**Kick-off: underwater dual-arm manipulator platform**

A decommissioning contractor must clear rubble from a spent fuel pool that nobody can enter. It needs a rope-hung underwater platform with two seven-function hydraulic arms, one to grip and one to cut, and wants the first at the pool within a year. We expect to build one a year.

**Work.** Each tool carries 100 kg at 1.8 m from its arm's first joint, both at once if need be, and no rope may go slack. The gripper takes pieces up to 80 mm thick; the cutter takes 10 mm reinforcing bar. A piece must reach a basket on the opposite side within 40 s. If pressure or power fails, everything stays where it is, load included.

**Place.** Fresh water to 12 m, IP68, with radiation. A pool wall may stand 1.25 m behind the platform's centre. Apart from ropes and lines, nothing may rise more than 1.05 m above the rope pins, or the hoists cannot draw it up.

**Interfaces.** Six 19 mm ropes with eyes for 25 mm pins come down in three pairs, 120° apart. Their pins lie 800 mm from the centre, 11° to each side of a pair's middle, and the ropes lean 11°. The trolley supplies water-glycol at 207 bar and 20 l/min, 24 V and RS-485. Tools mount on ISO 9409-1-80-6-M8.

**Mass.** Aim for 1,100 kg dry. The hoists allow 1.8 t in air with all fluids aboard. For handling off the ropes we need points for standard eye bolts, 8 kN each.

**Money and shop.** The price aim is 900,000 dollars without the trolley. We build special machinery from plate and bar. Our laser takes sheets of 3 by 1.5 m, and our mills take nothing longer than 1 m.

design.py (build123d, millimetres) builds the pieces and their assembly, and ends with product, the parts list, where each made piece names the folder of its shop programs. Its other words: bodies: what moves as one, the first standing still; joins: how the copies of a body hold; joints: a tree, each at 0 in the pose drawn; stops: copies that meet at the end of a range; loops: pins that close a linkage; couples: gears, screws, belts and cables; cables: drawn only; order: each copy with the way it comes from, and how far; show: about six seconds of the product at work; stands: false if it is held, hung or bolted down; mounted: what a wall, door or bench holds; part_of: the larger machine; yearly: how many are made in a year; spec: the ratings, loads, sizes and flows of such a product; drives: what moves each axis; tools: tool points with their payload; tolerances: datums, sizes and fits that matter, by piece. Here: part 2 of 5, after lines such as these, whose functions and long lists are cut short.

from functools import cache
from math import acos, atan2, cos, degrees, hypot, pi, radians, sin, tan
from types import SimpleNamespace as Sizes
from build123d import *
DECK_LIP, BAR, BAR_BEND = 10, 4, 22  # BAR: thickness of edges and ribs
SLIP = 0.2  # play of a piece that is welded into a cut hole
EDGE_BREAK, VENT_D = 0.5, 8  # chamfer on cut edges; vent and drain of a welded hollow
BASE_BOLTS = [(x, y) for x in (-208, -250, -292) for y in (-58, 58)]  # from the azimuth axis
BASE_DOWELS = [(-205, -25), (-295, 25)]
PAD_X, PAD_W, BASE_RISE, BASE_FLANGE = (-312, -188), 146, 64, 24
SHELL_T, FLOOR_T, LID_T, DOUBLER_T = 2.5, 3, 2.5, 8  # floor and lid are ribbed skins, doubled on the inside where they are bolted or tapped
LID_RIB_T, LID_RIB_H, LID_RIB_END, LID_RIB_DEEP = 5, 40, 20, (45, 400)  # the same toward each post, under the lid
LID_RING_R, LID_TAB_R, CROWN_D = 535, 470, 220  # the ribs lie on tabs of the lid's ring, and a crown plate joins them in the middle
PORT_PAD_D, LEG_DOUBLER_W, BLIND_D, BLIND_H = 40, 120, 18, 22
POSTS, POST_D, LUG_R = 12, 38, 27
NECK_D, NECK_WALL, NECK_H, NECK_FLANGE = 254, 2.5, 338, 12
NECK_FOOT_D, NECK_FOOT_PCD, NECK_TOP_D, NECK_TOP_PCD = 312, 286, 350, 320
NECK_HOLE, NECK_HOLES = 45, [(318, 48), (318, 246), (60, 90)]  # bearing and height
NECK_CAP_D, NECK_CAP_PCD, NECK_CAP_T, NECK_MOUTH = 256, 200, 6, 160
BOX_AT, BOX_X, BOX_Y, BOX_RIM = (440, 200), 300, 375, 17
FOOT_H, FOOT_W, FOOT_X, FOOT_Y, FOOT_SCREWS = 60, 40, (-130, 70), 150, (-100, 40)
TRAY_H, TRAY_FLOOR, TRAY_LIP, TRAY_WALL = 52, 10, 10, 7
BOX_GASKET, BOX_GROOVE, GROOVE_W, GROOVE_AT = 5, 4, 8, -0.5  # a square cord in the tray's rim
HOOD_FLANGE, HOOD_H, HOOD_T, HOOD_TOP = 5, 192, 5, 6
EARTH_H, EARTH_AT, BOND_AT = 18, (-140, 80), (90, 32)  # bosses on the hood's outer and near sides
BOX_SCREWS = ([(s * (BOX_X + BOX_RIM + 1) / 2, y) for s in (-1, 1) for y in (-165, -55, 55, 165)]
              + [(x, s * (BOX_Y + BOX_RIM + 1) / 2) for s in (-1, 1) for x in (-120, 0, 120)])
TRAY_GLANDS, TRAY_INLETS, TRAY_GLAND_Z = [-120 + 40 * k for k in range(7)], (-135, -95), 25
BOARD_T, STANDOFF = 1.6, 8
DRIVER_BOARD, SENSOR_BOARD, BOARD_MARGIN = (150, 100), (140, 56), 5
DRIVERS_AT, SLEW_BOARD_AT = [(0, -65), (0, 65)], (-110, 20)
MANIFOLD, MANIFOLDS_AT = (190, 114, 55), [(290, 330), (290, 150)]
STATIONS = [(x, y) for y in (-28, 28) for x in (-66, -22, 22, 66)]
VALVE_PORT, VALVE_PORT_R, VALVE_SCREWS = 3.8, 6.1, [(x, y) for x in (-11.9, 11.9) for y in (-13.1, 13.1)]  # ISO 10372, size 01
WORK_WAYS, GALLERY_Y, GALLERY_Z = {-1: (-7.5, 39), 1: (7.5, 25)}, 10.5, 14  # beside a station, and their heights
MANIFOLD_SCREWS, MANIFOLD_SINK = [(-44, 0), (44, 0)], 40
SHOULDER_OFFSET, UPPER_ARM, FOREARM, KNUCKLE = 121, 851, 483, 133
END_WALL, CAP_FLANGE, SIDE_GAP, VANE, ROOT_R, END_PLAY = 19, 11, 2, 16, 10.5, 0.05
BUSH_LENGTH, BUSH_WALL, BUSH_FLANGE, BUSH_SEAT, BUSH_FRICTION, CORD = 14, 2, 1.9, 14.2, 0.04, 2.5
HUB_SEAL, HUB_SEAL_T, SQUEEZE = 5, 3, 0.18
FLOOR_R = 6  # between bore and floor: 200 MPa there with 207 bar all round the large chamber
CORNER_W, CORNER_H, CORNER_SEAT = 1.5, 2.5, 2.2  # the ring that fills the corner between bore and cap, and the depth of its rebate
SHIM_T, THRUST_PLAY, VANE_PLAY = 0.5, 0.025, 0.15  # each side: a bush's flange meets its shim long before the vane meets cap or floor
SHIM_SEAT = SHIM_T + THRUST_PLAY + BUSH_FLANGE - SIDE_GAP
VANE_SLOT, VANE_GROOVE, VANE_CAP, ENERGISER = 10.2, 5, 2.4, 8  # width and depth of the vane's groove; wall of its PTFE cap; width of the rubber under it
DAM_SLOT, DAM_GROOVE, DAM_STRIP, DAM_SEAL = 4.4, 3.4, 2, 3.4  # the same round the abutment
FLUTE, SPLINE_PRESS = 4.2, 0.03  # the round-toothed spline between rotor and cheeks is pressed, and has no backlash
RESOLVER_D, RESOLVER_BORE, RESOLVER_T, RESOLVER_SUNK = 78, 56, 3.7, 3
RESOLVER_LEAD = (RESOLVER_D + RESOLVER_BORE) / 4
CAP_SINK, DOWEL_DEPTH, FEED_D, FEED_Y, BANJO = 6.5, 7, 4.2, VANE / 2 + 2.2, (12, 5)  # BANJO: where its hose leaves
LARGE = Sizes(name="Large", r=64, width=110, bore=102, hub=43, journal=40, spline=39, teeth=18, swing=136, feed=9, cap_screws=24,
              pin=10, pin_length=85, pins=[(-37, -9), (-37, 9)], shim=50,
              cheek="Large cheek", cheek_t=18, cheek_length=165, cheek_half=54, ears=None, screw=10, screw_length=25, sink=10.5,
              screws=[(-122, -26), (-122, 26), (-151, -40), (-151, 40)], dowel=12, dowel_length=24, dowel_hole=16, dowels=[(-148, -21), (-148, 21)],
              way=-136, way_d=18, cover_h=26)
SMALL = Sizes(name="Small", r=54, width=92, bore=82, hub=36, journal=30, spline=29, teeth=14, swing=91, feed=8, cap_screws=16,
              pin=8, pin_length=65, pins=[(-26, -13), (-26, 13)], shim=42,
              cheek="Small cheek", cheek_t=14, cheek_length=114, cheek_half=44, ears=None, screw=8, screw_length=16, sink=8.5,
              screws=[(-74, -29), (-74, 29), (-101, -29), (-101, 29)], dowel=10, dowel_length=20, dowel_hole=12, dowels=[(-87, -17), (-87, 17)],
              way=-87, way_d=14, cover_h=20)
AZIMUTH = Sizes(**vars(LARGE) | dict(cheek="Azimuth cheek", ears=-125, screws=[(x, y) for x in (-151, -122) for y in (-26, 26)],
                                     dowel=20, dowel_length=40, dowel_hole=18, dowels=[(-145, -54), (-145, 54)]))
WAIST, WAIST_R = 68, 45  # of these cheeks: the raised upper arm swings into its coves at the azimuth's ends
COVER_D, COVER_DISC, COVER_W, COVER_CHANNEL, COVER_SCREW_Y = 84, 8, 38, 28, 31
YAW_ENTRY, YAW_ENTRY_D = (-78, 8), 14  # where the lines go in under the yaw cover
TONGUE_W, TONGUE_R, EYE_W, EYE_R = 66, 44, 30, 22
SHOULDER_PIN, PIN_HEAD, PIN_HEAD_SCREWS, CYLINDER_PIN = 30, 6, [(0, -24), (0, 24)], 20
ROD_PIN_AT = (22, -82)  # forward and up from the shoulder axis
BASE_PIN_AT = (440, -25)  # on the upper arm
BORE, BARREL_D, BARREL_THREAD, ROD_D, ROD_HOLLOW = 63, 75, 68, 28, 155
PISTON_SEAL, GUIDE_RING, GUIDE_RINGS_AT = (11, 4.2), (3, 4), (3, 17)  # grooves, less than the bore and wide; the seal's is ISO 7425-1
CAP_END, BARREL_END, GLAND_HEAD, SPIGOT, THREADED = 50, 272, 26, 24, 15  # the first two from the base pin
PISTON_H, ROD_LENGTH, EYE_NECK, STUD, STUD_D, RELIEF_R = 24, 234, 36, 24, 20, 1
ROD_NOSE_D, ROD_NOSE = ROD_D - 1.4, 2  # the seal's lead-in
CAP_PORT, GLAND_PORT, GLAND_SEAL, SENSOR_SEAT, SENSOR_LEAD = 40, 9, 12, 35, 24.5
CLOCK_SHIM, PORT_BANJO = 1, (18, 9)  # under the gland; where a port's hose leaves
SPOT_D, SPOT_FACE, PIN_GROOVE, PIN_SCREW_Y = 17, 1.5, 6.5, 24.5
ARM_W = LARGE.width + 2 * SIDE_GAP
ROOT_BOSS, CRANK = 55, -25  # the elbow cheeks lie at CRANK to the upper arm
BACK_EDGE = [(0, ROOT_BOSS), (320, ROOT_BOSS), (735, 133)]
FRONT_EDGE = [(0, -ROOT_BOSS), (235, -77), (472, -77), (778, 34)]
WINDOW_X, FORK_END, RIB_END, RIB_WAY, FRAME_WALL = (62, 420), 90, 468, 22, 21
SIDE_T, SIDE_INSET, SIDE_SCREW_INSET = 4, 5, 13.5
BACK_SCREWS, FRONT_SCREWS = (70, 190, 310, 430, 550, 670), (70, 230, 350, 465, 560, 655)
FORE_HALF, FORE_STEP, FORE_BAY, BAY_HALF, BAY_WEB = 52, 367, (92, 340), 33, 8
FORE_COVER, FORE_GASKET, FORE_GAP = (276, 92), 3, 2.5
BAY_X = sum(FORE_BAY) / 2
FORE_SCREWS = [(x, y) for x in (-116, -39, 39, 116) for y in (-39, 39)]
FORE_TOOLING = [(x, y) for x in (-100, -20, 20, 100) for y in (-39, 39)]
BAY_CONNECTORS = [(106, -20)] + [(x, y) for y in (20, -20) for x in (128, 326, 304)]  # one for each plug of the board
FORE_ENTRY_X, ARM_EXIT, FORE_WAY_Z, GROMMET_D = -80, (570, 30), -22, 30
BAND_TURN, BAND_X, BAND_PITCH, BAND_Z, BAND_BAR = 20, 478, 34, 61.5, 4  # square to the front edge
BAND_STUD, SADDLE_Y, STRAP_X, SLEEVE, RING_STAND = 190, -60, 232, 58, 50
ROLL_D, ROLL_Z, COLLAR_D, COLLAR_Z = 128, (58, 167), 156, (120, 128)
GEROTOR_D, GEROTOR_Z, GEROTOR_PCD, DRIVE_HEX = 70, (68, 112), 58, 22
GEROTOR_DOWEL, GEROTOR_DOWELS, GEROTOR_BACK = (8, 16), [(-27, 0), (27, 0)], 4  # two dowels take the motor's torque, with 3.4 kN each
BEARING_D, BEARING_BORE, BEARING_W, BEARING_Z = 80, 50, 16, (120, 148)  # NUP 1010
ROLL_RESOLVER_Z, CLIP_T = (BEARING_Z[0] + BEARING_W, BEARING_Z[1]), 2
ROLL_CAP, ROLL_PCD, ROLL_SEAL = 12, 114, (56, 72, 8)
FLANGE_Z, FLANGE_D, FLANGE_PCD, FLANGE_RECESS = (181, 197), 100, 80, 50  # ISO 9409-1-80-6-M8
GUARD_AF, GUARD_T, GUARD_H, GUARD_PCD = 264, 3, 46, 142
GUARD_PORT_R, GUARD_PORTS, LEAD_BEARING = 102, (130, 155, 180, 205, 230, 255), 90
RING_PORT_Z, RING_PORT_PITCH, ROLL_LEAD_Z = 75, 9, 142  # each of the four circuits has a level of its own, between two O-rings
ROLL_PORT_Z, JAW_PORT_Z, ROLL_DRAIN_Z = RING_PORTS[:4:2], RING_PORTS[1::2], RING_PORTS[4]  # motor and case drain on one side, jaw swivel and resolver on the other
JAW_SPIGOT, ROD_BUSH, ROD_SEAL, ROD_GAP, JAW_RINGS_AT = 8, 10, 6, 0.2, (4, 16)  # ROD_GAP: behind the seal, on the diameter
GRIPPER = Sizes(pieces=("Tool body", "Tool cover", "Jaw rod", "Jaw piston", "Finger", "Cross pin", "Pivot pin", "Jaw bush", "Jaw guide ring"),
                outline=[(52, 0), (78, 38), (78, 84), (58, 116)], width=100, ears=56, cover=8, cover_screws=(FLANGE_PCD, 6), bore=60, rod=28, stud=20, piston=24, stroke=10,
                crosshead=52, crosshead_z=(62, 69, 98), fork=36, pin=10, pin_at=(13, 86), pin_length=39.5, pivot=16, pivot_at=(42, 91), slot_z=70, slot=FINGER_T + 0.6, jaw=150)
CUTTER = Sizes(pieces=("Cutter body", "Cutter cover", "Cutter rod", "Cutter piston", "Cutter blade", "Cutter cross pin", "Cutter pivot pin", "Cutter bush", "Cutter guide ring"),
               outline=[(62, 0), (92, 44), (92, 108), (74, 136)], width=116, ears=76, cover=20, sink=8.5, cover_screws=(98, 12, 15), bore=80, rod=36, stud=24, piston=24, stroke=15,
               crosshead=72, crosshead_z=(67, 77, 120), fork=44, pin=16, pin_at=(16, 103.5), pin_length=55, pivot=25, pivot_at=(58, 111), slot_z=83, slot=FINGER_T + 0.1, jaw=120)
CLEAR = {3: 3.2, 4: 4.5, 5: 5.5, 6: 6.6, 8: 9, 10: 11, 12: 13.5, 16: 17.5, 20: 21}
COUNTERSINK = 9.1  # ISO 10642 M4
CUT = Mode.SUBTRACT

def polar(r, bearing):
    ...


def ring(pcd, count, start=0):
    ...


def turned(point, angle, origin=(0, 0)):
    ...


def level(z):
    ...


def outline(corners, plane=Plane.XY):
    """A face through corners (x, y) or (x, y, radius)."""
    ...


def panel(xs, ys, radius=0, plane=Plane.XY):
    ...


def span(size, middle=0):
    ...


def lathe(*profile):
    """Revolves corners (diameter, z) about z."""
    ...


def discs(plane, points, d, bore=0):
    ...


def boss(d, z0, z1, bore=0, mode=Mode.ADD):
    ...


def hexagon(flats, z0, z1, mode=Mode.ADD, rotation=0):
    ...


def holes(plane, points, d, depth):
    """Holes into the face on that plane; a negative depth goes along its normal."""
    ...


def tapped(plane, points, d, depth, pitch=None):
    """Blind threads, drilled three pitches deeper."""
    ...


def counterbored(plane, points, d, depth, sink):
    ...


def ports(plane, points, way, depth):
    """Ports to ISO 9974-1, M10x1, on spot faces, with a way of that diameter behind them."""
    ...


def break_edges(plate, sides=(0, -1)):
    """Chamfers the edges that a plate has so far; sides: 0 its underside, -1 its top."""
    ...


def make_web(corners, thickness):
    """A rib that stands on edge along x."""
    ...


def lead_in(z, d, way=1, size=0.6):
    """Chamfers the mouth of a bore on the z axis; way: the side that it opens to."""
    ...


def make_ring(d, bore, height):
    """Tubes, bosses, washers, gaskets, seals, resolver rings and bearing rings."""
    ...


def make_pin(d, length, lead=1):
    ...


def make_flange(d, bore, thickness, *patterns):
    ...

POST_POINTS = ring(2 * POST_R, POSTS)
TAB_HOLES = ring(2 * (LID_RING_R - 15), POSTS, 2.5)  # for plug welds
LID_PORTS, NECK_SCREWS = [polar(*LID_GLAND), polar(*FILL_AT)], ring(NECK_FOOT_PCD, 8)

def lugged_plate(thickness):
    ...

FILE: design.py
def make_lid_ring():
    """Doubles the lid's edge over the gasket and the posts; it is welded tight round both edges."""
    with BuildPart() as p:
        lugged_plate(DOUBLER_T)
        with BuildSketch() as opening:
            Circle(LID_RING_R)
            tab = outline([(LID_TAB_R, -14, 8), (LID_RING_R + 5, -55), (LID_RING_R + 5, 55), (LID_TAB_R, 14, 8)])
            with PolarLocations(0, POSTS):
                add(tab, mode=CUT)
            fillet([v for v in opening.vertices() if abs(hypot(v.X, v.Y) - LID_RING_R) < 0.01], 20)
        extrude(opening.sketch, DOUBLER_T, mode=CUT)
        break_edges(p, [0])
        holes(Plane.XY, POST_POINTS, CLEAR[12] + 0.5, -DOUBLER_T)
        holes(Plane.XY, TAB_HOLES, VENT_D, -DOUBLER_T)
    return p.part


def make_lid_rib():
    """Its notch clears a blind cap, and lets the air pass when the drum is filled."""
    (start, knee), (near, far), notch, step = LID_RIB_DEEP, span(BLIND_D + 8, NECK_FOOT_PCD / 2), -BLIND_H - SLIP, LID_TAB_R - SLIP
    return make_web([(start, 0), (start, -LID_RIB_H), (knee, -LID_RIB_H), (LID_RING_R, -LID_RIB_END), (LID_RING_R, -DOUBLER_T), (step, -DOUBLER_T), (step, 0),
                     (far, 0), (far, notch, 4), (near, notch, 4), (near, 0)], LID_RIB_T)


def make_lid_crown():
    return make_ring(CROWN_D, PORT_PAD_D, BAR)


def make_neck_tube():
    with BuildPart() as p:
        boss(NECK_D, 0, NECK_H - 2 * NECK_FLANGE, NECK_D - 2 * NECK_WALL)
        for bearing, z in NECK_HOLES:
            for r in (NECK_D / 2 - 2 * NECK_WALL, NECK_D / 2 + 1):  # cut flat and rolled, so that it widens outward
                with BuildSketch(Plane.YZ.rotated((0, 0, bearing)).offset(r)), Locations((0, z)):
                    add(Face(Wire(Edge.make_spline([Vector(r * tan(2 * x / (NECK_D - NECK_WALL)), y) for x, y in ring(NECK_HOLE, 16)], periodic=True))))
            loft(mode=CUT)
    return p.part


def make_neck_foot():
    return make_flange(NECK_FOOT_D, NECK_D - 20, NECK_FLANGE, (NECK_SCREWS, CLEAR[8]))


def make_neck_flange():
    with BuildPart() as p:
        boss(NECK_TOP_D, 0, NECK_FLANGE, NECK_MOUTH)
        break_edges(p)
        holes(Plane.XY, ring(NECK_TOP_PCD, 8), CLEAR[10], -NECK_FLANGE)
        holes(Plane.XY, ring(NECK_CAP_PCD, 12), 10, -NECK_FLANGE)
    return p.part


def make_neck_cap():
    """Carries the service socket in a well."""
    with BuildPart() as p:
        lathe((0, -20), (NECK_MOUTH - 3, -20), (NECK_MOUTH - 1, -19), (NECK_MOUTH - 1, 0), (NECK_CAP_D, 0), (NECK_CAP_D, NECK_CAP_T - 1),
              (NECK_CAP_D - 2, NECK_CAP_T), (142, NECK_CAP_T), (140, NECK_CAP_T - 1), (140, -10), (0, -10))
        holes(level(-10), [(0, 0)], 20, 10)
        holes(Plane.XY, ring(NECK_CAP_PCD, 12), CLEAR[10], -NECK_CAP_T)
    return p.part


def box_outline(grow, radius, z=0):
    return panel(span(BOX_X + 2 * grow), span(BOX_Y + 2 * grow), radius, level(z))


def box_band(width, z=0):
    """The line of the box's gasket."""
    outer, inner = (box_outline(grow, 30 + grow, z).face().outer_wire() for grow in span(width, GROOVE_AT)[::-1])
    return Face(outer, [inner])


def board_holes(size, at=(0, 0)):
    return [(at[0] + x, at[1] + y) for x in span(size[0] - 2 * BOARD_MARGIN) for y in span(size[1] - 2 * BOARD_MARGIN)]


TRAY_SCREWS = [(x, side * FOOT_Y) for x in FOOT_SCREWS for side in (-1, 1)]


def make_box_foot():
    with BuildPart() as p:
        start = Plane.YZ.offset(FOOT_X[0])
        extrude(panel(span(FOOT_W), span(FOOT_H), 6, start), FOOT_X[1] - FOOT_X[0])
        extrude(panel(span(FOOT_W - 8), span(FOOT_H - 8), 2, start), FOOT_X[1] - FOOT_X[0], mode=CUT)
        holes(level(FOOT_H / 2), [(x, 0) for x in FOOT_SCREWS], CLEAR[6], 4)
    return p.part


def make_box_tray():
    with BuildPart() as p:
        extrude(box_outline(0, 30), TRAY_H)
        extrude(box_outline(BOX_RIM, 8, TRAY_H), -TRAY_LIP)
        extrude(box_outline(-TRAY_WALL, 30 - TRAY_WALL, TRAY_FLOOR), TRAY_H, mode=CUT)
        extrude(box_band(GROOVE_W, TRAY_H), BOX_GROOVE, both=True, mode=CUT)
        holes(level(TRAY_H), BOX_SCREWS, 5, TRAY_LIP)
        holes(Plane.XY, TRAY_SCREWS, CLEAR[6], -TRAY_FLOOR)
        tapped(level(TRAY_FLOOR), [c for at in DRIVERS_AT for c in board_holes(DRIVER_BOARD, at)], 3, 6)
        tapped(level(TRAY_FLOOR), board_holes(SENSOR_BOARD[::-1], SLEW_BOARD_AT), 3, 6)
        holes(Plane.YZ.offset(BOX_X / 2), [(y, TRAY_GLAND_Z) for y in TRAY_GLANDS], 20, TRAY_WALL)
        holes(Plane.YZ.offset(-BOX_X / 2), [(y, TRAY_GLAND_Z) for y in TRAY_INLETS], 20, -TRAY_WALL)
    return p.part


def make_box_gasket():
    with BuildPart() as p:
        extrude(box_band(BOX_GASKET), BOX_GASKET, dir=(0, 0, 1))
    return p.part


def make_hood_flange():
    with BuildPart() as p:
        extrude(box_outline(BOX_RIM, 8), HOOD_FLANGE)
        extrude(box_outline(-TRAY_WALL, 30 - TRAY_WALL), HOOD_FLANGE, mode=CUT)
        holes(Plane.XY, BOX_SCREWS, CLEAR[5], -HOOD_FLANGE)
    return p.part


def make_hood_wall():
    """Two sides of the hood, with one bend."""
    x, y, t = BOX_X / 2, BOX_Y / 2, HOOD_T
    with BuildPart() as p:
        extrude(outline([(-x, -y), (x, -y, 2 * t + 1), (x, y - t), (x - t, y - t), (x - t, t - y, t + 1), (-x, t - y)]), HOOD_H)
    return p.part


def make_hood_top():
    x, y, bend = BOX_X / 2, BOX_Y / 2, 2 * HOOD_T + 1
    with BuildPart() as p:
        extrude(outline([(-x, -y, 1), (x, -y, bend), (x, y, 1), (-x, y, bend)]), HOOD_TOP)
    return p.part


def make_earth_boss():
    return make_ring(20, 8, EARTH_H)


def make_board(size):
    with BuildPart() as p:
        extrude(panel(span(size[0]), span(size[1])), BOARD_T)
        holes(Plane.XY, board_holes(size), CLEAR[3], -BOARD_T)
    return p.part


def make_valve_driver_board():
    return make_board(DRIVER_BOARD)


def make_sensor_board():
    return make_board(SENSOR_BOARD)


GALLERIES = [(y + side * GALLERY_Y, GALLERY_Z) for y in sorted({y for x, y in STATIONS}) for side in (-1, 1)]  # pressure and return by turns


def make_manifold():
    """Eight valve faces over pressure and return galleries that nothing stands in; ports to ISO 9974-1, M12x1.5 and M10x1."""
    length, width, height = MANIFOLD
    with BuildPart() as p:
        extrude(panel(span(length), span(width), 4), height)
        top = level(height)
        holes(Plane.YZ.offset(length / 2), GALLERIES, 10, length)
        tapped(top, [(x + u, y + v) for x, y in STATIONS for u, v in VALVE_SCREWS], 4, 7)
        for side, (beside, z) in WORK_WAYS.items():
            tapped(Plane.YZ.offset(side * length / 2), GALLERIES, 12, side * 12.5, 1.5)
            holes(top, [(x, y + side * VALVE_PORT_R) for x, y in STATIONS], VALVE_PORT, height - GALLERY_Z)
            holes(top, [(x + side * VALVE_PORT_R, y) for x, y in STATIONS], VALVE_PORT, height - z + 2.5)
            for x, y in STATIONS:
                way = 1 if y < 0 else -1
                holes(Plane.XZ.offset(way * width / 2), [(x + beside, z)], FEED_D, way * (width / 2 - abs(y) + 2.5))
                tapped(Plane.XZ.offset(way * width / 2), [(x + beside, z)], 10, way * 9, 1)
        counterbored(top, MANIFOLD_SCREWS, 8, height, MANIFOLD_SINK)
    return p.part


# ---------------------------------------------------------------- vane actuators
def chamber_length(a):
    return a.width - 2 * END_WALL


def cap_seat(a):
    return a.bore + 2 * CORNER_W


def chamber_heights(a):
    """Its floor, the floor of the corner ring's rebate, and the face under the cap."""
    return -chamber_length(a) / 2, chamber_length(a) / 2 - CORNER_SEAT, a.width / 2 - CAP_FLANGE


def cap_screws(a):
    return ring(2 * a.r - 14, a.cap_screws, 180 / a.cap_screws)


def cover_screws(a):
    return [(0, -COVER_SCREW_Y), (0, COVER_SCREW_Y), (8 - a.cheek_length, 0)]


@cache
def chamber(size):
    """What a link loses to its actuator: cap seat, bore, seal and bush seats, dowel holes and threads."""
    a = LARGE if size == "Large" else SMALL
    (floor, rebate, face), seat = chamber_heights(a), a.journal + 2 * BUSH_WALL
    with BuildPart() as p:
        back, lip, seal = -a.width / 2, BUSH_SEAT - a.width / 2, a.journal + 2 * HUB_SEAL
        lathe((0, back), (seat + 1.2, back), (seat, back + 0.6), (seat, lip), (a.journal + 0.4, lip), (a.journal + 0.4, floor - HUB_SEAL_T),
              (seal, floor - HUB_SEAL_T), (seal, floor), (a.bore, floor, FLOOR_R), (a.bore, rebate), (cap_seat(a), rebate), (cap_seat(a), face - 0.7), (cap_seat(a) + 1.4, face), (0, face))
        extrude(panel(span(2 * a.r + 4), span(2 * a.r + 4), plane=level(face)), CAP_FLANGE)
        extrude(discs(level(floor), a.pins, a.pin), -DOWEL_DEPTH)
        extrude(discs(level(face), cap_screws(a), 6), -14)
        extrude(discs(level(face), cap_screws(a), 5), -17)
    return p.part


def barrel_outline(a, half, length, plane=Plane.XY):
    """A round end that runs into a straight link."""
    with BuildSketch(plane) as sketch:
        Circle(a.r)
        Rectangle(length, 2 * half, align=(Align.MIN, Align.CENTER))
        fillet([v for v in sketch.vertices() if 0 < v.X < a.r - 1], 20)
    return sketch.sketch


def cheek_seat(a, plane, way=1):
    """Threads and dowel holes for a cheek whose axis is the plane's origin."""
    tapped(plane, a.screws, a.screw, way * (a.screw_length - a.cheek_t + a.sink + 2.5))
    holes(plane, a.dowels, a.dowel, way * (a.dowel_length - a.dowel_hole + 1))


def dowel_mouths(a, clevis=Location()):
    """Where the dowel holes open on both sides of a link."""
    return [tuple((clevis * Pos(x, y, z)).position) for x, y in a.dowels for z in span(a.width + 2 * SIDE_GAP)]


def vane_slot(a, width, plane, nearer=0):
    """The seal's groove in the end of a vane; its round heel lies under the hub seal."""
    with BuildSketch(plane) as sketch, Locations(((a.journal + a.bore) / 2 + 0.6 - nearer, 0)):
        SlotCenterToCenter(a.bore - VANE_SLOT, width)
    return sketch.sketch


def rotor_heights(a):
    """The ends of hub, journal and spline."""
    return chamber_length(a) / 2 - END_PLAY, a.width / 2 + SIDE_GAP - 0.3, a.width / 2 + SIDE_GAP + a.cheek_t - 0.5


def make_rotor_blank(a):
    """As turned. Only its raised faces touch, on the hub seals; a cone of 15 degrees leads these on."""
    half, shoulder, end = rotor_heights(a)
    land, raised, tip = chamber_length(a) / 2 - VANE_PLAY, a.journal + 2 * HUB_SEAL - 1, a.bore - 0.1
    shaft = [(raised + 0.8, land), (raised, half), (a.journal - 0.05, half), (a.journal - 0.05, shoulder - 1.8), (a.spline, shoulder), (a.spline, end - 1), (a.spline - 2, end), (0, end)]
    with BuildPart() as p:
        lathe(*[(d, -z) for d, z in shaft[::-1]], (tip, -land, FLOOR_R), (tip, land), *shaft)
    return p.part


def make_vane_rotor(a):
    """The flutes at its lower end stop on their cheek, which sets it midway between the two."""
    half, shoulder, end = rotor_heights(a)
    stops = {-1: a.width / 2 + SIDE_GAP + SHIM_SEAT, 1: shoulder}
    with BuildPart() as p:
        with BuildSketch() as section:
            Rectangle(a.bore, VANE, align=(Align.MIN, Align.CENTER))
            Circle(a.hub / 2)
            fillet([v for v in section.vertices() if 0 < v.X < a.hub / 2 - 0.1], ROOT_R)
        extrude(amount=end, both=True)
        add(make_rotor_blank(a), mode=Mode.INTERSECT)
        extrude(panel((a.bore / 2 - VANE_GROOVE, a.bore), span(VANE_SLOT)), half, both=True, mode=CUT)
        tapped(level(end), [(0, -a.feed), (0, a.feed)], 5, 7)
        for side in (-1, 1):  # the seal runs on down each end of the vane; one feed goes to each side of it
            extrude(vane_slot(a, VANE_SLOT, level(side * half)), -side * VANE_GROOVE, mode=CUT)
            holes(level(side * end), ring(a.spline, a.teeth), FLUTE, side * (end - stops[side]))
            holes(level(end), [(0, side * a.feed)], FEED_D, end - half + 9)
            holes(Plane.YZ.offset(-2), [(side * FEED_Y, half - 6)], 4, -a.bore)
    return p.part


def proud(groove):
    """How far a seal stands out of its groove before it is squeezed."""
    return round(groove * SQUEEZE / (1 - SQUEEZE), 1)


def make_vane_seal(a):
    """A PTFE cap that fills the groove round the vane, from one hub seal to the other."""
    tip, half = a.bore / 2, chamber_length(a) / 2
    with BuildPart() as p:
        extrude(vane_slot(a, VANE_SLOT - 0.04, Plane.XY), half, both=True)
        revolve(outline([(0, -half), (-tip, -half, FLOOR_R), (-tip, half), (0, half)], Plane.XZ), Axis.Z, mode=Mode.INTERSECT)
        x, z = tip - VANE_CAP, half - VANE_CAP
        extrude(outline([(0, -z), (x, -z, FLOOR_R - VANE_CAP), (x, z, 2.2), (0, z)], Plane.XZ), VANE_SLOT, both=True, mode=CUT)
    return p.part


def make_vane_energiser(a):
    """Presses the cap outward, and stops the room under it: its heels are squeezed into the groove's round ends."""
    under = VANE_CAP - proud(VANE_GROOVE - VANE_CAP)
    inner, outer = chamber_length(a) / 2 - END_PLAY - VANE_GROOVE, chamber_length(a) / 2 - under
    leg = lambda side, radius: [(a.bore / 2 - VANE_GROOVE, side * inner), (0, side * inner), (0, side * outer), (a.bore / 2 - under, side * outer, radius)]
    with BuildPart() as p:
        extrude(outline(leg(1, 2.8)[::-1] + leg(-1, FLOOR_R - under)), ENERGISER / 2, both=True, taper=1)
        extrude(vane_slot(a, VANE_SLOT, Plane.XZ, 0.3), a.width, both=True, mode=Mode.INTERSECT)
    return p.part


def make_abutment(a):
    with BuildPart() as p:
        with BuildSketch() as section:
            Circle(a.r)
            Circle(a.hub / 2 + 0.05, mode=CUT)
            apex = (-VANE / 2 / sin(radians(a.swing)), 0)
            x, y = turned((a.bore, 0), a.swing, apex)
            add(outline([apex, (x, y), (-2 * a.bore, 0), (x, -y)]), mode=Mode.INTERSECT)
            for side in (-1, 1):  # room for the vane's root
                relief = [(a.hub / 2 - 9, 0), (a.hub / 2 + 18, 0), (a.hub / 2 + 10, VANE / 2 - 0.5), (a.hub / 2 - 9, VANE / 2 + 7)]
                add(outline([turned((u, side * v), side * a.swing) for u, v in relief]), mode=CUT)
        extrude(amount=chamber_length(a) - 2 * END_PLAY)
        tip = a.bore / 2 - 0.03
        revolve(outline([(0, 0), (tip, 0, FLOOR_R), (tip, a.width), (0, a.width)], Plane.XZ), Axis.Z, mode=Mode.INTERSECT)
        holes(Plane.XY, a.pins, a.pin, -chamber_length(a))
        with BuildSketch(Plane.XZ):  # the seal's groove runs all round
            add(panel((-a.bore, 0), (-1, chamber_length(a) + 1)))
            add(panel((DAM_GROOVE - a.bore / 2, -a.hub / 2 - DAM_STRIP - DAM_GROOVE), (DAM_GROOVE, chamber_length(a) - 2 * END_PLAY - DAM_GROOVE)), mode=CUT)
        extrude(amount=DAM_SLOT / 2, both=True, mode=CUT)
    return p.part


def make_abutment_seal(a):
    """An endless frame round the abutment; nothing slides on it."""
    edge = lambda grow, play=0: panel((-a.bore / 2 - grow, grow - a.hub / 2 - DAM_STRIP), span(chamber_length(a) + 2 * (grow - play)))
    with BuildPart() as p:
        extrude(edge(proud(DAM_GROOVE)), DAM_SEAL / 2, both=True)
        fillet(p.edges().filter_by(Axis.Z).group_by(Axis.X)[0].sort_by(Axis.Y)[0], FLOOR_R + proud(DAM_GROOVE))
        extrude(edge(-DAM_GROOVE, END_PLAY), DAM_SEAL / 2, both=True, mode=CUT)
    return p.part

def make_hub_strip(a):
    """PTFE, which the abutment's frame presses on the turning hub."""
    with BuildPart() as p:
        extrude(panel(span(chamber_length(a)), span(DAM_SLOT)), DAM_STRIP)
    return p.part


def make_actuator_cap(a):
    """Its outer face lies on z = 0. The spigot is wider than the bore and squeezes the corner ring, so that its chamfer, its play and its O-ring's groove all lie outside the chamber."""
    spigot, groove, seat, lip, seal = cap_seat(a) - 0.05, cap_seat(a) - 4, a.journal + 2 * BUSH_WALL, a.journal + 0.4, a.journal + 2 * HUB_SEAL
    with BuildPart() as p:
        lathe((seat + 1.2, 0), (2 * a.r - 2, 0), (2 * a.r, -1), (2 * a.r, -CAP_FLANGE), (spigot, -CAP_FLANGE), (spigot, -13.4), (groove, -13.4),
              (groove, -16.8), (spigot, -16.8), (spigot, 0.3 - END_WALL), (spigot - 0.6, -END_WALL), (seal, -END_WALL), (seal, HUB_SEAL_T - END_WALL),
              (lip, HUB_SEAL_T - END_WALL), (lip, -BUSH_SEAT), (seat, -BUSH_SEAT), (seat, -0.6))
        boss(RESOLVER_D + 0.2, -RESOLVER_SUNK, 0, RESOLVER_BORE - 0.2, CUT)
        counterbored(Plane.XY, cap_screws(a), 6, CAP_FLANGE, CAP_SINK)
        holes(level(-END_WALL), a.pins, a.pin, -DOWEL_DEPTH)
    return p.part


def make_cheek_blank(a):
    """Its inner face lies on z = 0."""
    lean = degrees(acos(a.r / hypot(a.cheek_length, a.cheek_half)) + atan2(a.cheek_half, a.cheek_length))
    x, y = polar(a.r, 180 - lean)
    with BuildPart() as p:
        with BuildSketch() as plate:
            with BuildLine():
                Polyline((x, y), (-a.cheek_length, a.cheek_half), (-a.cheek_length, -a.cheek_half), (x, -y))
                ThreePointArc((x, -y), (a.r, 0), (x, y))
            make_face()
            if a.ears:
                waist_x = a.ears + WAIST_R
                add(panel((-a.cheek_length, waist_x), span(PAD_W)))
                with Locations(*[(waist_x, side * (WAIST / 2 + WAIST_R)) for side in (-1, 1)]):
                    Circle(WAIST_R, mode=CUT)
                fillet([v for v in plate.vertices() if abs(v.X - waist_x) < WAIST_R and abs(v.Y) > WAIST / 2 + 1], 6)
            fillet(plate.vertices().group_by(Axis.X)[0], 5)
        extrude(amount=a.cheek_t)
        chamfer(p.edges().group_by(Axis.Z)[-1], 2)
        boss(a.spline - 4, 0, a.cheek_t, mode=CUT)
        boss(a.journal + 13, 0, SHIM_SEAT, mode=CUT)
        lead_in(SHIM_SEAT, a.spline - 4, -1)
        boss(RESOLVER_D + 0.2, 0, RESOLVER_SUNK, RESOLVER_BORE - 0.2, CUT)
        outside = level(a.cheek_t)
        counterbored(outside, a.screws, a.screw, a.cheek_t, a.sink)
        holes(outside, a.dowels, a.dowel, a.cheek_t)
        holes(outside, [(a.way, 0)], a.way_d, a.cheek_t)  # for the lines
        holes(outside, [(-RESOLVER_LEAD, 0)], 6.5, a.cheek_t)  # for the resolver's lead
        holes(outside, [(a.way + 20, 0)], 6, a.cheek_t)  # for a jacking screw
        tapped(outside, cover_screws(a), 5, 6.5)  # they take a puller too
    return p.part


def cheek_spline(a):
    with BuildSketch() as sketch:
        Circle((a.spline - SPLINE_PRESS) / 2)
        with Locations(*ring(a.spline, a.teeth)):
            Circle((FLUTE + SPLINE_PRESS) / 2, mode=CUT)
    return sketch.sketch


def make_cheek(a):
    """Pressed on the rotor's spline, which alone sets its angle, and screwed down; only then are its dowel holes reamed, together with the link's."""
    with BuildPart() as p:
        add(make_cheek_blank(a))
        extrude(cheek_spline(a), a.cheek_t, mode=CUT)
    return p.part


def make_line_cover(a):
    """Covers the lines on their way over the cheek to the rotor."""
    with BuildPart() as p:
        with BuildSketch() as strip:
            Circle(COVER_W / 2)
            Rectangle(a.cheek_length - 1, COVER_W, align=(Align.MAX, Align.CENTER))
            fillet(strip.vertices().group_by(Axis.X)[0], 6)
        extrude(amount=a.cover_h)
        fillet(p.edges().group_by(Axis.Z)[-1], 4)
        with BuildSketch() as disc:
            Circle(COVER_D / 2)
            Rectangle(COVER_D, COVER_W, align=(Align.MAX, Align.CENTER))
            fillet([v for v in disc.vertices() if -COVER_D / 2 < v.X < 0], 11)
        extrude(amount=COVER_DISC)
        extrude(panel((a.way - 10, COVER_CHANNEL / 2), span(COVER_CHANNEL), 11), a.cover_h - 3, mode=CUT)
        for point, top in zip(cover_screws(a), (COVER_DISC, COVER_DISC, a.cover_h)):
            counterbored(level(top), [point], 5, top, top - 3)
    return p.part


def make_large_vane_rotor():
    return make_vane_rotor(LARGE)


def make_small_vane_rotor():
    return make_vane_rotor(SMALL)


def make_large_abutment():
    return make_abutment(LARGE)


def make_small_abutment():
    return make_abutment(SMALL)


def make_large_vane_seal():
    return make_vane_seal(LARGE)


def make_small_vane_seal():
    return make_vane_seal(SMALL)


def make_large_vane_energiser():
    return make_vane_energiser(LARGE)


def make_small_vane_energiser():
    return make_vane_energiser(SMALL)


def make_large_hub_strip():
    return make_hub_strip(LARGE)


def make_small_hub_strip():
    return make_hub_strip(SMALL)


def make_large_abutment_seal():
    return make_abutment_seal(LARGE)


def make_small_abutment_seal():
    return make_abutment_seal(SMALL)


def make_large_cap():
    return make_actuator_cap(LARGE)


def make_small_cap():
    return make_actuator_cap(SMALL)


def make_azimuth_cheek():
    return make_cheek(AZIMUTH)


def make_large_cheek():
    return make_cheek(LARGE)


def make_small_cheek():
    return make_cheek(SMALL)


def make_large_line_cover():
    return make_line_cover(LARGE)


def make_small_line_cover():
    return make_line_cover(SMALL)


def make_yaw_line_cover():
    with BuildPart() as p:
        add(make_line_cover(SMALL))
        holes(Plane.XZ, [YAW_ENTRY], YAW_ENTRY_D, COVER_W)
    return p.part


# ---------------------------------------------------------------- links
def make_arm_base():
    """Bolts under the carrier and holds the azimuth cheeks."""
    half, waist, step = PAD_W / 2, 42, -LARGE.cheek_length - 2
    with BuildPart() as p:
        flank = [(PAD_X[0], waist, 10), (-196, waist, 11), (-179, half, 10), (AZIMUTH.ears - 2, half, 10), (-95, 14, 10)]
        extrude(outline([(x, -y, r) for x, y, r in flank] + flank[::-1]), ARM_W / 2, both=True)
        extrude(panel((PAD_X[0], step), span(PAD_W), 6, level(BASE_RISE)), -BASE_FLANGE)
        extrude(panel((PAD_X[0], step - 37), span(PAD_W), plane=level(-10)), -ARM_W, mode=CUT)
        extrude(panel((PAD_X[0] + 14, step - 44), span(2 * waist - 28), 12, level(-10)), 45, mode=CUT)
        for side in (-1, 1):
            cheek_seat(AZIMUTH, level(side * ARM_W / 2), side)
        holes(level(ARM_W / 2), [(LARGE.way, 0)], LARGE.way_d, ARM_W)
        holes(level(BASE_RISE), BASE_BOLTS, CLEAR[16], BASE_FLANGE)
        holes(level(BASE_RISE), BASE_DOWELS, 10, 9)
    return p.part


def make_shoulder_housing():
    """The azimuth actuator's barrel, with a fork for the shoulder pin and the cylinder's rod."""
    low, lug = -LARGE.width / 2, (SHOULDER_OFFSET + ROD_PIN_AT[0], ROD_PIN_AT[1])
    front, bottom = lug[0] + EYE_R + 1, lug[1] - EYE_R - 1
    with BuildPart() as p:
        extrude(barrel_outline(LARGE, TONGUE_W / 2, front, level(bottom)), TONGUE_R - bottom)
        side_view = [(-70, low), (100, low, 14), (lug[0] - 14, bottom, EYE_R), (front, bottom, EYE_R), (front, TONGUE_R, TONGUE_R), (-70, TONGUE_R)]
        extrude(outline(side_view, Plane.XZ), 70, both=True, mode=Mode.INTERSECT)
        extrude(panel((92, front + 20), span(EYE_W + 2), 11, level(bottom)), TONGUE_R - bottom, mode=CUT)
        add(chamber("Large"), mode=CUT)
        face = Plane.XZ.offset(TONGUE_W / 2)
        holes(face, [(SHOULDER_OFFSET, 0)], SHOULDER_PIN + 2 * BUSH_WALL, TONGUE_W)
        holes(face, [lug], CYLINDER_PIN, TONGUE_W)
        holes(Plane.YZ.offset(front), [(PIN_SCREW_Y, lug[1])], 6, front - lug[0])
    return p.part


def along(edge, x, inset):
    """The point at x that lies so far above an edge of the upper arm."""
    (x0, y0), (x1, y1) = next((a, b) for a, b in zip(edge, edge[1:]) if x <= b[0])
    return x, y0 + (y1 - y0) * (x - x0) / (x1 - x0) + inset * hypot(x1 - x0, y1 - y0) / (x1 - x0)


def arm_field(inset, start, front_end, back_end, radius, plane=Plane.XY):
    """The upper arm's side between two stations, drawn in from its edges."""
    front = [start, *[x for x, y in FRONT_EDGE if start + 20 < x < front_end], front_end]
    back = [back_end, *[x for x, y in BACK_EDGE if start + 20 < x < back_end], start]
    return outline([(*along(FRONT_EDGE, x, inset), radius) for x in front] + [(*along(BACK_EDGE, x, -inset), radius) for x in back], plane)


def side_cover_outline(play, plane=Plane.XY):
    return arm_field(SIDE_INSET + play, 48 + play, 672 - play, 712 - play, 12, plane)


SIDE_SCREWS = [along(BACK_EDGE, x, -SIDE_SCREW_INSET) for x in BACK_SCREWS] + [along(FRONT_EDGE, x, SIDE_SCREW_INSET) for x in FRONT_SCREWS]
TOOLING_HOLES = ([along(BACK_EDGE, x, -SIDE_SCREW_INSET) for x in (100, 250, 370, 490, 610, 690)]
                 + [along(FRONT_EDGE, x, SIDE_SCREW_INSET) for x in (100, 190, 290, 390, 520, 620)])
ELBOW_CLEVIS, PITCH_CLEVIS = Pos(UPPER_ARM, 0, 0) * Rot(0, 0, CRANK), Pos(FOREARM, 0, 0)


def make_upper_arm():
    half = ARM_W / 2
    with BuildPart() as p:
        with BuildSketch() as side_view:
            with BuildLine():
                Polyline(*FRONT_EDGE, *BACK_EDGE[::-1])
                ThreePointArc(BACK_EDGE[0], (-ROOT_BOSS, 0), FRONT_EDGE[0])
            make_face()
            fillet([v for v in side_view.vertices() if 100 < v.X < 600 or v.Y < 0], 150)
            fillet([v for v in side_view.vertices() if v.X > 700], 6)
        extrude(amount=half, both=True)
        chamfer(p.edges().group_by(Axis.Z)[0] + p.edges().group_by(Axis.Z)[-1], 2)
        # rooms for the cylinder and for the lines
        extrude(arm_field(FRAME_WALL, WINDOW_X[0], WINDOW_X[1], WINDOW_X[1], 12), half, both=True, mode=CUT)
        extrude(arm_field(FRAME_WALL, RIB_END, 664, 692, 12), half, both=True, mode=CUT)
        extrude(panel((-215, LARGE.way + 11), span(22), 10.5, Plane(ELBOW_CLEVIS)), half, both=True, mode=CUT)
        fork = [(-60, -90), (WINDOW_X[1], -90), (WINDOW_X[1], -20), (FORK_END, -20), (FORK_END, 60), (-60, 60)]
        with BuildPart(mode=CUT) as recess:
            extrude(outline(fork), TONGUE_W / 2 + SIDE_GAP, both=True)
            fillet([e for e in recess.edges().filter_by(Axis.Y) if e.center().X > 0], 11)
        extrude(panel((WINDOW_X[0] + 60, WINDOW_X[1]), span(BARREL_D + 3), 11, Plane.XZ.offset(20)), 70, mode=CUT)
        extrude(panel((WINDOW_X[1] - 30, BASE_PIN_AT[0] + 36), span(EYE_W + 2), 11, Plane.XZ), 90, mode=CUT)
        holes(level(half), [(0, 0)], SHOULDER_PIN, ARM_W)
        holes(level(half), TOOLING_HOLES, CLEAR[6], ARM_W)
        holes(level(half), [BASE_PIN_AT], CYLINDER_PIN, ARM_W)
        tapped(level(half), PIN_HEAD_SCREWS, 6, 12)
        for side in (-1, 1):
            extrude(side_cover_outline(0, level(side * half)), -side * SIDE_T, mode=CUT)
            extrude(panel((WINDOW_X[1] - 20, RIB_END + 20), span(24, RIB_WAY), plane=level(side * half)), -side * 26, mode=CUT)
            tapped(level(side * (half - SIDE_T)), SIDE_SCREWS, 4, side * 10)
            cheek_seat(LARGE, Plane(ELBOW_CLEVIS).offset(side * half), side)
    return p.part


def countersunk(points, z=SIDE_T, turn=0):
    with Locations(*[Location((x, y, z), (turn, 0, 0)) for x, y in points]):
        CounterSinkHole(CLEAR[4] / 2, COUNTERSINK / 2, SIDE_T, 90)


def make_upper_arm_cover():
    with BuildPart() as p:
        extrude(side_cover_outline(0.5), SIDE_T)
        countersunk(SIDE_SCREWS)
    return p.part


def make_upper_arm_hose_cover():
    with BuildPart() as p:
        extrude(side_cover_outline(0.5), SIDE_T)
        countersunk(SIDE_SCREWS, 0, 180)
        holes(Plane.XY, [ARM_EXIT], GROMMET_D, -SIDE_T)
    return p.part


def make_forearm():
    half, tongue = LARGE.width / 2, SMALL.width / 2 + SIDE_GAP
    end, sunk = FOREARM - SMALL.r - 4, SIDE_T + FORE_GAP
    with BuildPart() as p:
        extrude(barrel_outline(LARGE, FORE_HALF, end), half, both=True)
        chamfer(p.edges().group_by(Axis.Z)[0] + p.edges().group_by(Axis.Z)[-1], 3)
        add(chamber("Large"), mode=CUT)
        for side in (-1, 1):  # a dry bay for the board, and a wet one for the lines
            face = level(side * half)
            extrude(panel((FORE_STEP, end), span(2 * LARGE.r), plane=face), side * (tongue - half), mode=CUT)
            extrude(panel(span(FORE_COVER[0] + 1, BAY_X), span(FORE_COVER[1] + 1), 12, face), -side * sunk, mode=CUT)
            extrude(panel(FORE_BAY, span(2 * BAY_HALF), 12, face), side * (BAY_WEB / 2 - half), mode=CUT)
            tapped(level(side * (half - sunk)), [(BAY_X + x, y) for x, y in FORE_SCREWS], 4, side * 9)
            cheek_seat(SMALL, Plane((FOREARM, 0, side * tongue)), side)
        tapped(level(BAY_WEB / 2), board_holes(SENSOR_BOARD, (BAY_X, 0)), 3, 4.5)
        holes(level(half), [(BAY_X + x, y) for x, y in FORE_TOOLING], CLEAR[5], LARGE.width)
        holes(level(BAY_WEB / 2), BAY_CONNECTORS, 12, BAY_WEB)
        holes(level(tongue), [(FOREARM + SMALL.way, 0)], SMALL.way_d, 2 * tongue)
        holes(Plane.YZ.offset(end), [(0, FORE_WAY_Z)], 18, end - FORE_BAY[1])
    return p.part


def forearm_panel(thickness):
    extrude(panel(span(FORE_COVER[0]), span(FORE_COVER[1]), 12), thickness)


def make_forearm_cover():
    with BuildPart() as p:
        forearm_panel(SIDE_T)
        countersunk(FORE_SCREWS)
    return p.part


def make_forearm_hose_cover():
    with BuildPart() as p:
        forearm_panel(SIDE_T)
        countersunk(FORE_SCREWS)
        holes(Plane.XY, [(FORE_ENTRY_X, 0)], GROMMET_D, -SIDE_T)
    return p.part


def make_forearm_gasket():
    with BuildPart() as p:
        forearm_panel(FORE_GASKET)
        extrude(panel(span(FORE_BAY[1] - FORE_BAY[0]), span(2 * BAY_HALF), 12), FORE_GASKET, mode=CUT)
        holes(Plane.XY, FORE_SCREWS, CLEAR[4], -FORE_GASKET)
    return p.part


YAW_BARREL = Pos(KNUCKLE, 0, 0) * Rot(-90, 0, 0) * Rot(0, 0, 180)


def make_wrist_knuckle():
    """Two crossed barrels, for pitch and for yaw."""
    with BuildPart() as p:
        for barrel in (Location(), YAW_BARREL):
            extrude(barrel_outline(SMALL, SMALL.width / 2, KNUCKLE / 2, Plane(barrel)), SMALL.width / 2, both=True)
        with Locations(Location(), YAW_BARREL):
            add(chamber("Small"), mode=CUT)
    return p.part


def make_shoulder_pin():
    with BuildPart() as p:
        d = SHOULDER_PIN - 0.04
        lathe((0, -ARM_W), (d - 2, -ARM_W), (d, 2 - ARM_W), (d, 0), (62, 0), (62, PIN_HEAD - 1), (60, PIN_HEAD), (0, PIN_HEAD))
        holes(Plane.XY, PIN_HEAD_SCREWS, CLEAR[6], -PIN_HEAD)
    return p.part


BAND = Rot(0, 0, BAND_TURN)
BAND_FRONT = turned(FRONT_EDGE[2], -BAND_TURN)[1] - 0.1
BAND_SCREWS = [(x, z) for x in span(BAND_PITCH, BAND_X) for z in (-BAND_Z, BAND_Z)]
SLEEVE_RING_AT = (BAND_X + 14, 22)


def make_hose_saddle():
    """Sits on the upper arm's back and carries the sleeve's ring."""
    (x0, y0), (x1, y1) = [turned(c, -BAND_TURN) for c in BACK_EDGE[1:]]
    xs = span(56, BAND_X)
    with BuildPart() as p:
        seat = [(x, y0 + (y1 - y0) * (x - x0) / (x1 - x0)) for x in xs]
        extrude(outline([*seat, (xs[1], SADDLE_Y), (xs[0], SADDLE_Y)]), BAND_Z + 8, both=True)
        holes(Plane.XZ.offset(-SADDLE_Y), BAND_SCREWS, 6, -40)
        tapped(Plane.XZ.offset(-SADDLE_Y), [SLEEVE_RING_AT], 10, -15)
    return p.part


def make_saddle_bar():
    with BuildPart() as p:
        extrude(panel(span(56, BAND_X), span(2 * BAND_Z + 18), 5), BAND_BAR)
        holes(Plane.XY, BAND_SCREWS, CLEAR[6], -BAND_BAR)
    return p.part


# ---------------------------------------------------------------- shoulder cylinder
def spigot(z, way):
    """Thread M68x1.5, relief, O-ring groove and nose of a cylinder end, from its shoulder at z."""
    nose = BORE - 0.06
    steps = [(BARREL_THREAD - 3, 0), (BARREL_THREAD - 3, 3), (BARREL_THREAD, 3), (BARREL_THREAD, THREADED - 4), (nose, THREADED - 2), (nose, 18.5), (BORE - 4, 18.5),
             (BORE - 4, 21.9), (nose, 21.9), (nose, SPIGOT - 0.6), (nose - 1.2, SPIGOT)]
    return [(d, z + way * t) for d, t in steps]


def eye(neck, width):
    """A flat eye about y, on a neck that reaches to z = neck."""
    with BuildSketch(Plane.XZ) as sketch:
        Circle(EYE_R)
        with Locations((0, neck / 2)):
            Rectangle(2 * EYE_R, abs(neck))
        Circle(CYLINDER_PIN / 2 + 1.5, mode=CUT)
    extrude(sketch.sketch, width / 2, both=True)


def make_cylinder_cap():
    with BuildPart() as p:
        lathe((0, 30), (BARREL_D, 30), (BARREL_D, CAP_END), *spigot(CAP_END, 1), (20, CAP_END + SPIGOT), (20, SENSOR_SEAT), (0, SENSOR_SEAT))
        eye(30, EYE_W)
        tapped(level(SENSOR_SEAT), [(0, 0)], 8, 10)
        holes(Plane.XZ, [(0, SENSOR_LEAD)], 5, EYE_W)
        ports(Plane.YZ.offset(BARREL_D / 2), [(0, CAP_PORT)], 4, BARREL_D / 2)
    return p.part


def make_cylinder_barrel():
    length = BARREL_END - CAP_END
    mouth = [(BARREL_THREAD, 0), (BARREL_THREAD, THREADED - 3), (BARREL_THREAD + 0.5, THREADED - 3), (BARREL_THREAD + 0.5, THREADED), (BORE + 1.5, THREADED), (BORE, THREADED + 2)]
    with BuildPart() as p:
        lathe((BARREL_D, 0), (BARREL_D, length), *[(d, length - z) for d, z in mouth], *mouth[::-1])
    return p.part


def make_cylinder_gland():
    with BuildPart() as p:
        guide, seat = ROD_D + 0.08, ROD_D + 8  # the seal goes in from inside, and the pressure holds it on its shoulder
        lathe((seat + 1, -CLOCK_SHIM - SPIGOT), *spigot(-CLOCK_SHIM, -1)[:0:-1], (BARREL_THREAD - 3, 0), (BARREL_D, 0), (BARREL_D, GLAND_HEAD - 2), (BARREL_D - 4, GLAND_HEAD),
              (guide, GLAND_HEAD), (guide, GLAND_SEAL + 6), (seat, GLAND_SEAL + 6), (seat, GLAND_SEAL), (seat + 1, GLAND_SEAL - 1))
        ports(Plane.YZ.offset(BARREL_D / 2), [(0, GLAND_PORT)], 3, BARREL_D / 2)
        holes(level(GLAND_HEAD), ring(52, 2, 90), 5, 6)  # for a pin spanner
    return p.part


def make_clocking_shim():
    """Chosen from 0.3 to 1.7 thick, in steps of 0.1, so that the tight gland's port stands within 12 degrees of the cap's."""
    return make_ring(BARREL_D, BARREL_THREAD + 0.4, CLOCK_SHIM)


def stud(z, way, size=STUD_D, length=STUD):
    """A stud of pitch 1.5 with its rounded relief, from a shoulder at z."""
    steps = ((size - 2.2, 0, RELIEF_R), (size - 2.2, 3, RELIEF_R), (size, 3), (size, length - 1), (size - 2, length))
    return [(d, z + way * t, *radius) for d, t, *radius in steps]


def piston_groove(d, bore, size, z):
    """The corners of a groove in a piston of diameter d, from z on."""
    return [(d, z), (bore - size[0], z), (bore - size[0], z + size[1]), (d, z + size[1])]


def make_cylinder_piston():
    """Runs on two guide rings."""
    with BuildPart() as p:
        d, (first, second) = BORE - 0.4, GUIDE_RINGS_AT
        lathe((7, 0), (d - 2, 0), (d, 1), *piston_groove(d, BORE, GUIDE_RING, first), *piston_groove(d, BORE, PISTON_SEAL, (PISTON_H - PISTON_SEAL[1]) / 2),
              *piston_groove(d, BORE, GUIDE_RING, second), (d, PISTON_H - 1), (d - 2, PISTON_H), *stud(PISTON_H, 1), (7, PISTON_H + STUD))
        holes(Plane.XY, ring(36, 2), 4, -8)  # for a pin spanner
    return p.part


def make_cylinder_rod():
    """An ISO 3320 rod: induction-hardened between its threads, then ground and polished for the seal."""
    with BuildPart() as p:
        lathe((0, 0), (ROD_D, 0), (ROD_D, ROD_LENGTH - ROD_NOSE), (ROD_NOSE_D, ROD_LENGTH), (0, ROD_LENGTH))
        holes(Plane.XY, [(0, 0)], 14, -ROD_HOLLOW)  # for the stroke sensor
        holes(Plane.XY, [(0, 0)], STUD_D + 1, -3)  # for the O-ring round the piston's stud
        tapped(Plane.XY, [(0, 0)], STUD_D, -STUD - 3, 1.5)
        tapped(level(ROD_LENGTH), [(0, 0)], STUD_D, STUD + 3, 1.5)
    return p.part


def make_rod_eye():
    with BuildPart() as p:
        lathe((0, -EYE_NECK - STUD), *stud(-EYE_NECK, -1)[::-1], (ROD_D, -EYE_NECK), (54, -23), (54, EYE_R + 1), (0, EYE_R + 1))
        extrude(outline([(-EYE_R, -60), (EYE_R, -60), (EYE_R, EYE_R, EYE_R - 0.5), (-EYE_R, EYE_R, EYE_R - 0.5)], Plane.XZ), EYE_W / 2, both=True, mode=Mode.INTERSECT)
        holes(Plane.XZ.offset(EYE_W / 2), [(0, 0)], CYLINDER_PIN + 3, EYE_W)
    return p.part


def make_base_pin():
    """The side covers keep it in."""
    return make_pin(CYLINDER_PIN - 0.04, ARM_W - 2 * SIDE_T - 0.6)


def make_rod_pin():
    """A set screw in its groove keeps it in."""
    with BuildPart() as p:
        add(make_pin(CYLINDER_PIN - 0.04, TONGUE_W))
        boss(CYLINDER_PIN, *span(PIN_GROOVE, TONGUE_W / 2 - PIN_SCREW_Y), CYLINDER_PIN - 2, CUT)
    return p.part


# ---------------------------------------------------------------- wrist and tools
ROLL_AXIS = Rot(0, 90, 0)  # from the hand's frame, which has the yaw axis along z
YAW_CLEVIS = ROLL_AXIS.inverse() * Rot(0, 0, 180)


def make_roll_housing():
    (back, front), flat = ROLL_Z, SMALL.width / 2 + SIDE_GAP
    with BuildPart() as p:
        lathe((0, back), (ROLL_D - 4, back), (ROLL_D, back + 2), (ROLL_D, COLLAR_Z[0]), (COLLAR_D, COLLAR_Z[0]), (COLLAR_D, COLLAR_Z[1]),
              (ROLL_D, COLLAR_Z[1]), (ROLL_D, front), (BEARING_D + 2, front), (BEARING_D, front - 1), (BEARING_D, BEARING_Z[0]),
              (GEROTOR_D + 3, BEARING_Z[0]), (GEROTOR_D + 3, ROLL_DRAIN_Z + 2), (GEROTOR_D, ROLL_DRAIN_Z - 2), (GEROTOR_D, GEROTOR_Z[0]), (0, GEROTOR_Z[0]))
        for side in (-1, 1):
            seat = Plane(YAW_CLEVIS).offset(side * flat)
            extrude(panel((-COLLAR_Z[0], 0), span(ROLL_D), plane=seat), side * ROLL_D, mode=CUT)
            cheek_seat(SMALL, seat, side)
        for bearing, heights, way in ((LEAD_BEARING, [ROLL_LEAD_Z], 5), (LEAD_BEARING, JAW_PORT_Z, 3), (-LEAD_BEARING, (*ROLL_PORT_Z, ROLL_DRAIN_Z), 3)):
            ports(Plane.YZ.rotated((0, 0, bearing)).offset(ROLL_D / 2), [(0, z) for z in heights], way, ROLL_D / 2)
        counterbored(level(back), ring(GEROTOR_PCD, 4, 45), 6, back - GEROTOR_Z[0], -CAP_SINK)
        holes(level(back), GEROTOR_DOWELS, GEROTOR_DOWEL[0], back - GEROTOR_Z[0])
        holes(level(COLLAR_Z[1]), ring(GUARD_PCD, 4, 45), 6, COLLAR_Z[1] - COLLAR_Z[0])
        tapped(level(front), ring(ROLL_PCD, 6), 6, 13)
    return p.part


def make_roll_cap():
    with BuildPart() as p:
        shaft, seat, width = ROLL_SEAL
        nose = BEARING_Z[1] + BEARING_W - ROLL_Z[1] + 0.2
        lathe((seat, nose), (BEARING_D - 1.1, nose), (BEARING_D - 0.1, nose + 0.5), (BEARING_D - 0.1, 0), (ROLL_D, 0), (ROLL_D, ROLL_CAP - 1),
              (ROLL_D - 2, ROLL_CAP), (shaft + 2, ROLL_CAP), (shaft + 2, width), (seat, width))
        boss(96.6, 0, 2, 89.6, CUT)  # for an O-ring
        counterbored(level(ROLL_CAP), ring(ROLL_PCD, 6), 6, ROLL_CAP, CAP_SINK)
    return p.part


def make_roll_spindle():
    """Its flange is ISO 9409-1-80-6-M8."""
    (back, front), seat, clip = FLANGE_Z, BEARING_Z[1] + BEARING_W, ROLL_RESOLVER_Z[0] + CLIP_T
    start = GEROTOR_Z[1] + 0.3
    with BuildPart() as p:
        lathe((0, start), (BEARING_BORE - 2, start), (BEARING_BORE, start + 1), (BEARING_BORE, clip - 2.15), (47, clip - 2.15), (47, clip), (BEARING_BORE, clip),
              (BEARING_BORE, seat), (ROLL_SEAL[0] - 1, seat), (ROLL_SEAL[0], seat + 1.5), (ROLL_SEAL[0], back), (FLANGE_D, back), (FLANGE_D, front - 1),
              (FLANGE_D - 2, front), (FLANGE_RECESS + 1, front), (FLANGE_RECESS, front - 0.5), (FLANGE_RECESS, front - 6), (0, front - 6))
        hexagon(DRIVE_HEX - 0.06, GEROTOR_Z[0] + 14, start)
        holes(level(front), ring(FLANGE_PCD, 6, 30), 8, front - back)
        holes(level(front), [(FLANGE_PCD / 2, 0)], 8, 9)
        holes(level(front), [(0, 0)], 12, front)  # for the jaw lines
    return p.part


GUARD_FLAT = GUARD_AF / 2 - 2 * GUARD_T - 1  # where the bends begin
GUARD_SIDE = 2 * GUARD_FLAT * tan(radians(22.5)) - 4
GUARD_EYES, GUARD_EYE_Z, EYE_BACKS = (0, 45), -27, (130, 15)  # camera and lamp; the lamp's back is flush with its clamp, to pass the forearm


def make_wrist_guard():
    """An eight-sided tray that carries the hose fittings, the camera and the lamp."""
    t, edge = GUARD_T, GUARD_AF / 2
    with BuildPart() as p:
        with BuildSketch():
            RegularPolygon(GUARD_FLAT, 8, major_radius=False, rotation=22.5)
        extrude(amount=t)
        rim = [(GUARD_FLAT - 1, 0), (edge - t, 0, t + 1), (edge - t, t - GUARD_H), (edge, t - GUARD_H), (edge, t, 2 * t + 1), (GUARD_FLAT - 1, t)]
        for k in range(8):
            extrude(outline(rim, Plane.XZ.rotated((0, 0, 45 * k))), GUARD_SIDE / 2, both=True)
        holes(Plane.XY, [(0, 0)], ROLL_D + 1, -t)
        holes(Plane.XY, ring(GUARD_PCD, 4, 45), CLEAR[6], -t)
        holes(Plane.XY, [polar(GUARD_PORT_R, a) for a in (*GUARD_PORTS, LEAD_BEARING)], 10.5, -t)
        for bearing in GUARD_EYES:
            holes(Plane.YZ.rotated((0, 0, -bearing)).offset(edge), [(0, GUARD_EYE_Z)], CLEAR[10], t)
    return p.part


def bore_floor(t):
    return JAW_SPIGOT + t.piston + t.stroke


def tool_ports(t):
    return JAW_SPIGOT + 2, bore_floor(t) - 2


def cover_blank(t):
    d = t.bore - 0.06
    lathe((0, -t.cover), (t.width, -t.cover), (t.width, 0), (d, 0), (d, 2.3), (t.bore - 4, 2.3), (t.bore - 4, 5.7), (d, 5.7),
          (d, JAW_SPIGOT - 0.8), (d - 1.6, JAW_SPIGOT), (0, JAW_SPIGOT))


def make_tool_cover():
    with BuildPart() as p:
        cover_blank(GRIPPER)
        holes(Plane.XY, ring(*GRIPPER.cover_screws), CLEAR[8], GRIPPER.cover)
    return p.part


def make_cutter_cover():
    with BuildPart() as p:
        cover_blank(CUTTER)
        counterbored(level(-CUTTER.cover), ring(*CUTTER.cover_screws), 8, -CUTTER.cover, -CUTTER.sink)
        tapped(level(-CUTTER.cover), ring(FLANGE_PCD, 6), 8, -12)
    return p.part


def make_head(t):
    """The jaw cylinder and the frame of the fingers or blades."""
    length, floor, face = t.outline[-1][1], bore_floor(t), Plane.XZ.offset(t.width / 2)
    with BuildPart() as p:
        extrude(outline([(x, z, 5) for x, z in t.outline] + [(-x, z, 5) for x, z in t.outline[::-1]], Plane.XZ), t.width / 2, both=True)
        for side in (-1, 1):
            flank = Plane.XZ.offset(side * t.width / 2)
            for xs in ((-100, -t.ears), (t.ears, 100)):
                extrude(panel(xs, (0, length), plane=flank), -side * 24, mode=CUT)
            extrude(panel(span(48), span(44, t.pivot_at[1] - 9), 11, flank), -side * 14, mode=CUT)
        boss(t.bore, 0, floor, mode=CUT)
        lead_in(0, t.bore, -1, 1)
        boss(t.rod + 8, floor, floor + ROD_BUSH + ROD_SEAL, mode=CUT)
        boss(t.rod + ROD_GAP, 0, length, mode=CUT)  # neither rod nor crosshead touches the titanium
        boss(t.crosshead + 1, t.crosshead_z[0] - 1, length, mode=CUT)
        extrude(panel(span(200), span(t.slot), plane=level(t.slot_z)), length, mode=CUT)
        holes(face, [(s * t.pivot_at[0], t.pivot_at[1]) for s in (-1, 1)], t.pivot, t.width)
        tapped(Plane.XY, ring(*t.cover_screws), 8, -17)
        tapped(face, [(0, z) for z in tool_ports(t)], 10, 10, 1)  # ISO 9974-1
        holes(face, [(0, z) for z in tool_ports(t)], 3, t.width / 2)
    return p.part


def make_rod_bush(t):
    """Pressed in behind the seal and its wiper: it runs in the fluid, away from the grit."""
    with BuildPart() as p:
        d = t.rod + 8.04
        lathe((t.rod, 0), (d, 0), (d, ROD_BUSH - 1), (d - 0.6, ROD_BUSH), (t.rod + 1, ROD_BUSH), (t.rod, ROD_BUSH - 0.5))
    return p.part

def make_ram(t):
    """Runs on two guide rings, which stop short of the ports."""
    with BuildPart() as p:
        d, (first, second) = t.bore - 0.4, JAW_RINGS_AT
        lathe((t.stud, 0), (d - 4, 0), (d, 2), *piston_groove(d, t.bore, GUIDE_RING, first), *piston_groove(d, t.bore, PISTON_SEAL, (t.piston - PISTON_SEAL[1]) / 2),
              *piston_groove(d, t.bore, GUIDE_RING, second), (d, t.piston - 2), (d - 4, t.piston), (t.stud, t.piston))
        holes(level(t.piston), [(0, 0)], t.stud + 1, 3)  # for the O-ring round the rod's neck
        holes(Plane.XY, ring(t.bore - 22, 2), 6, -8)  # for a pin spanner
    return p.part
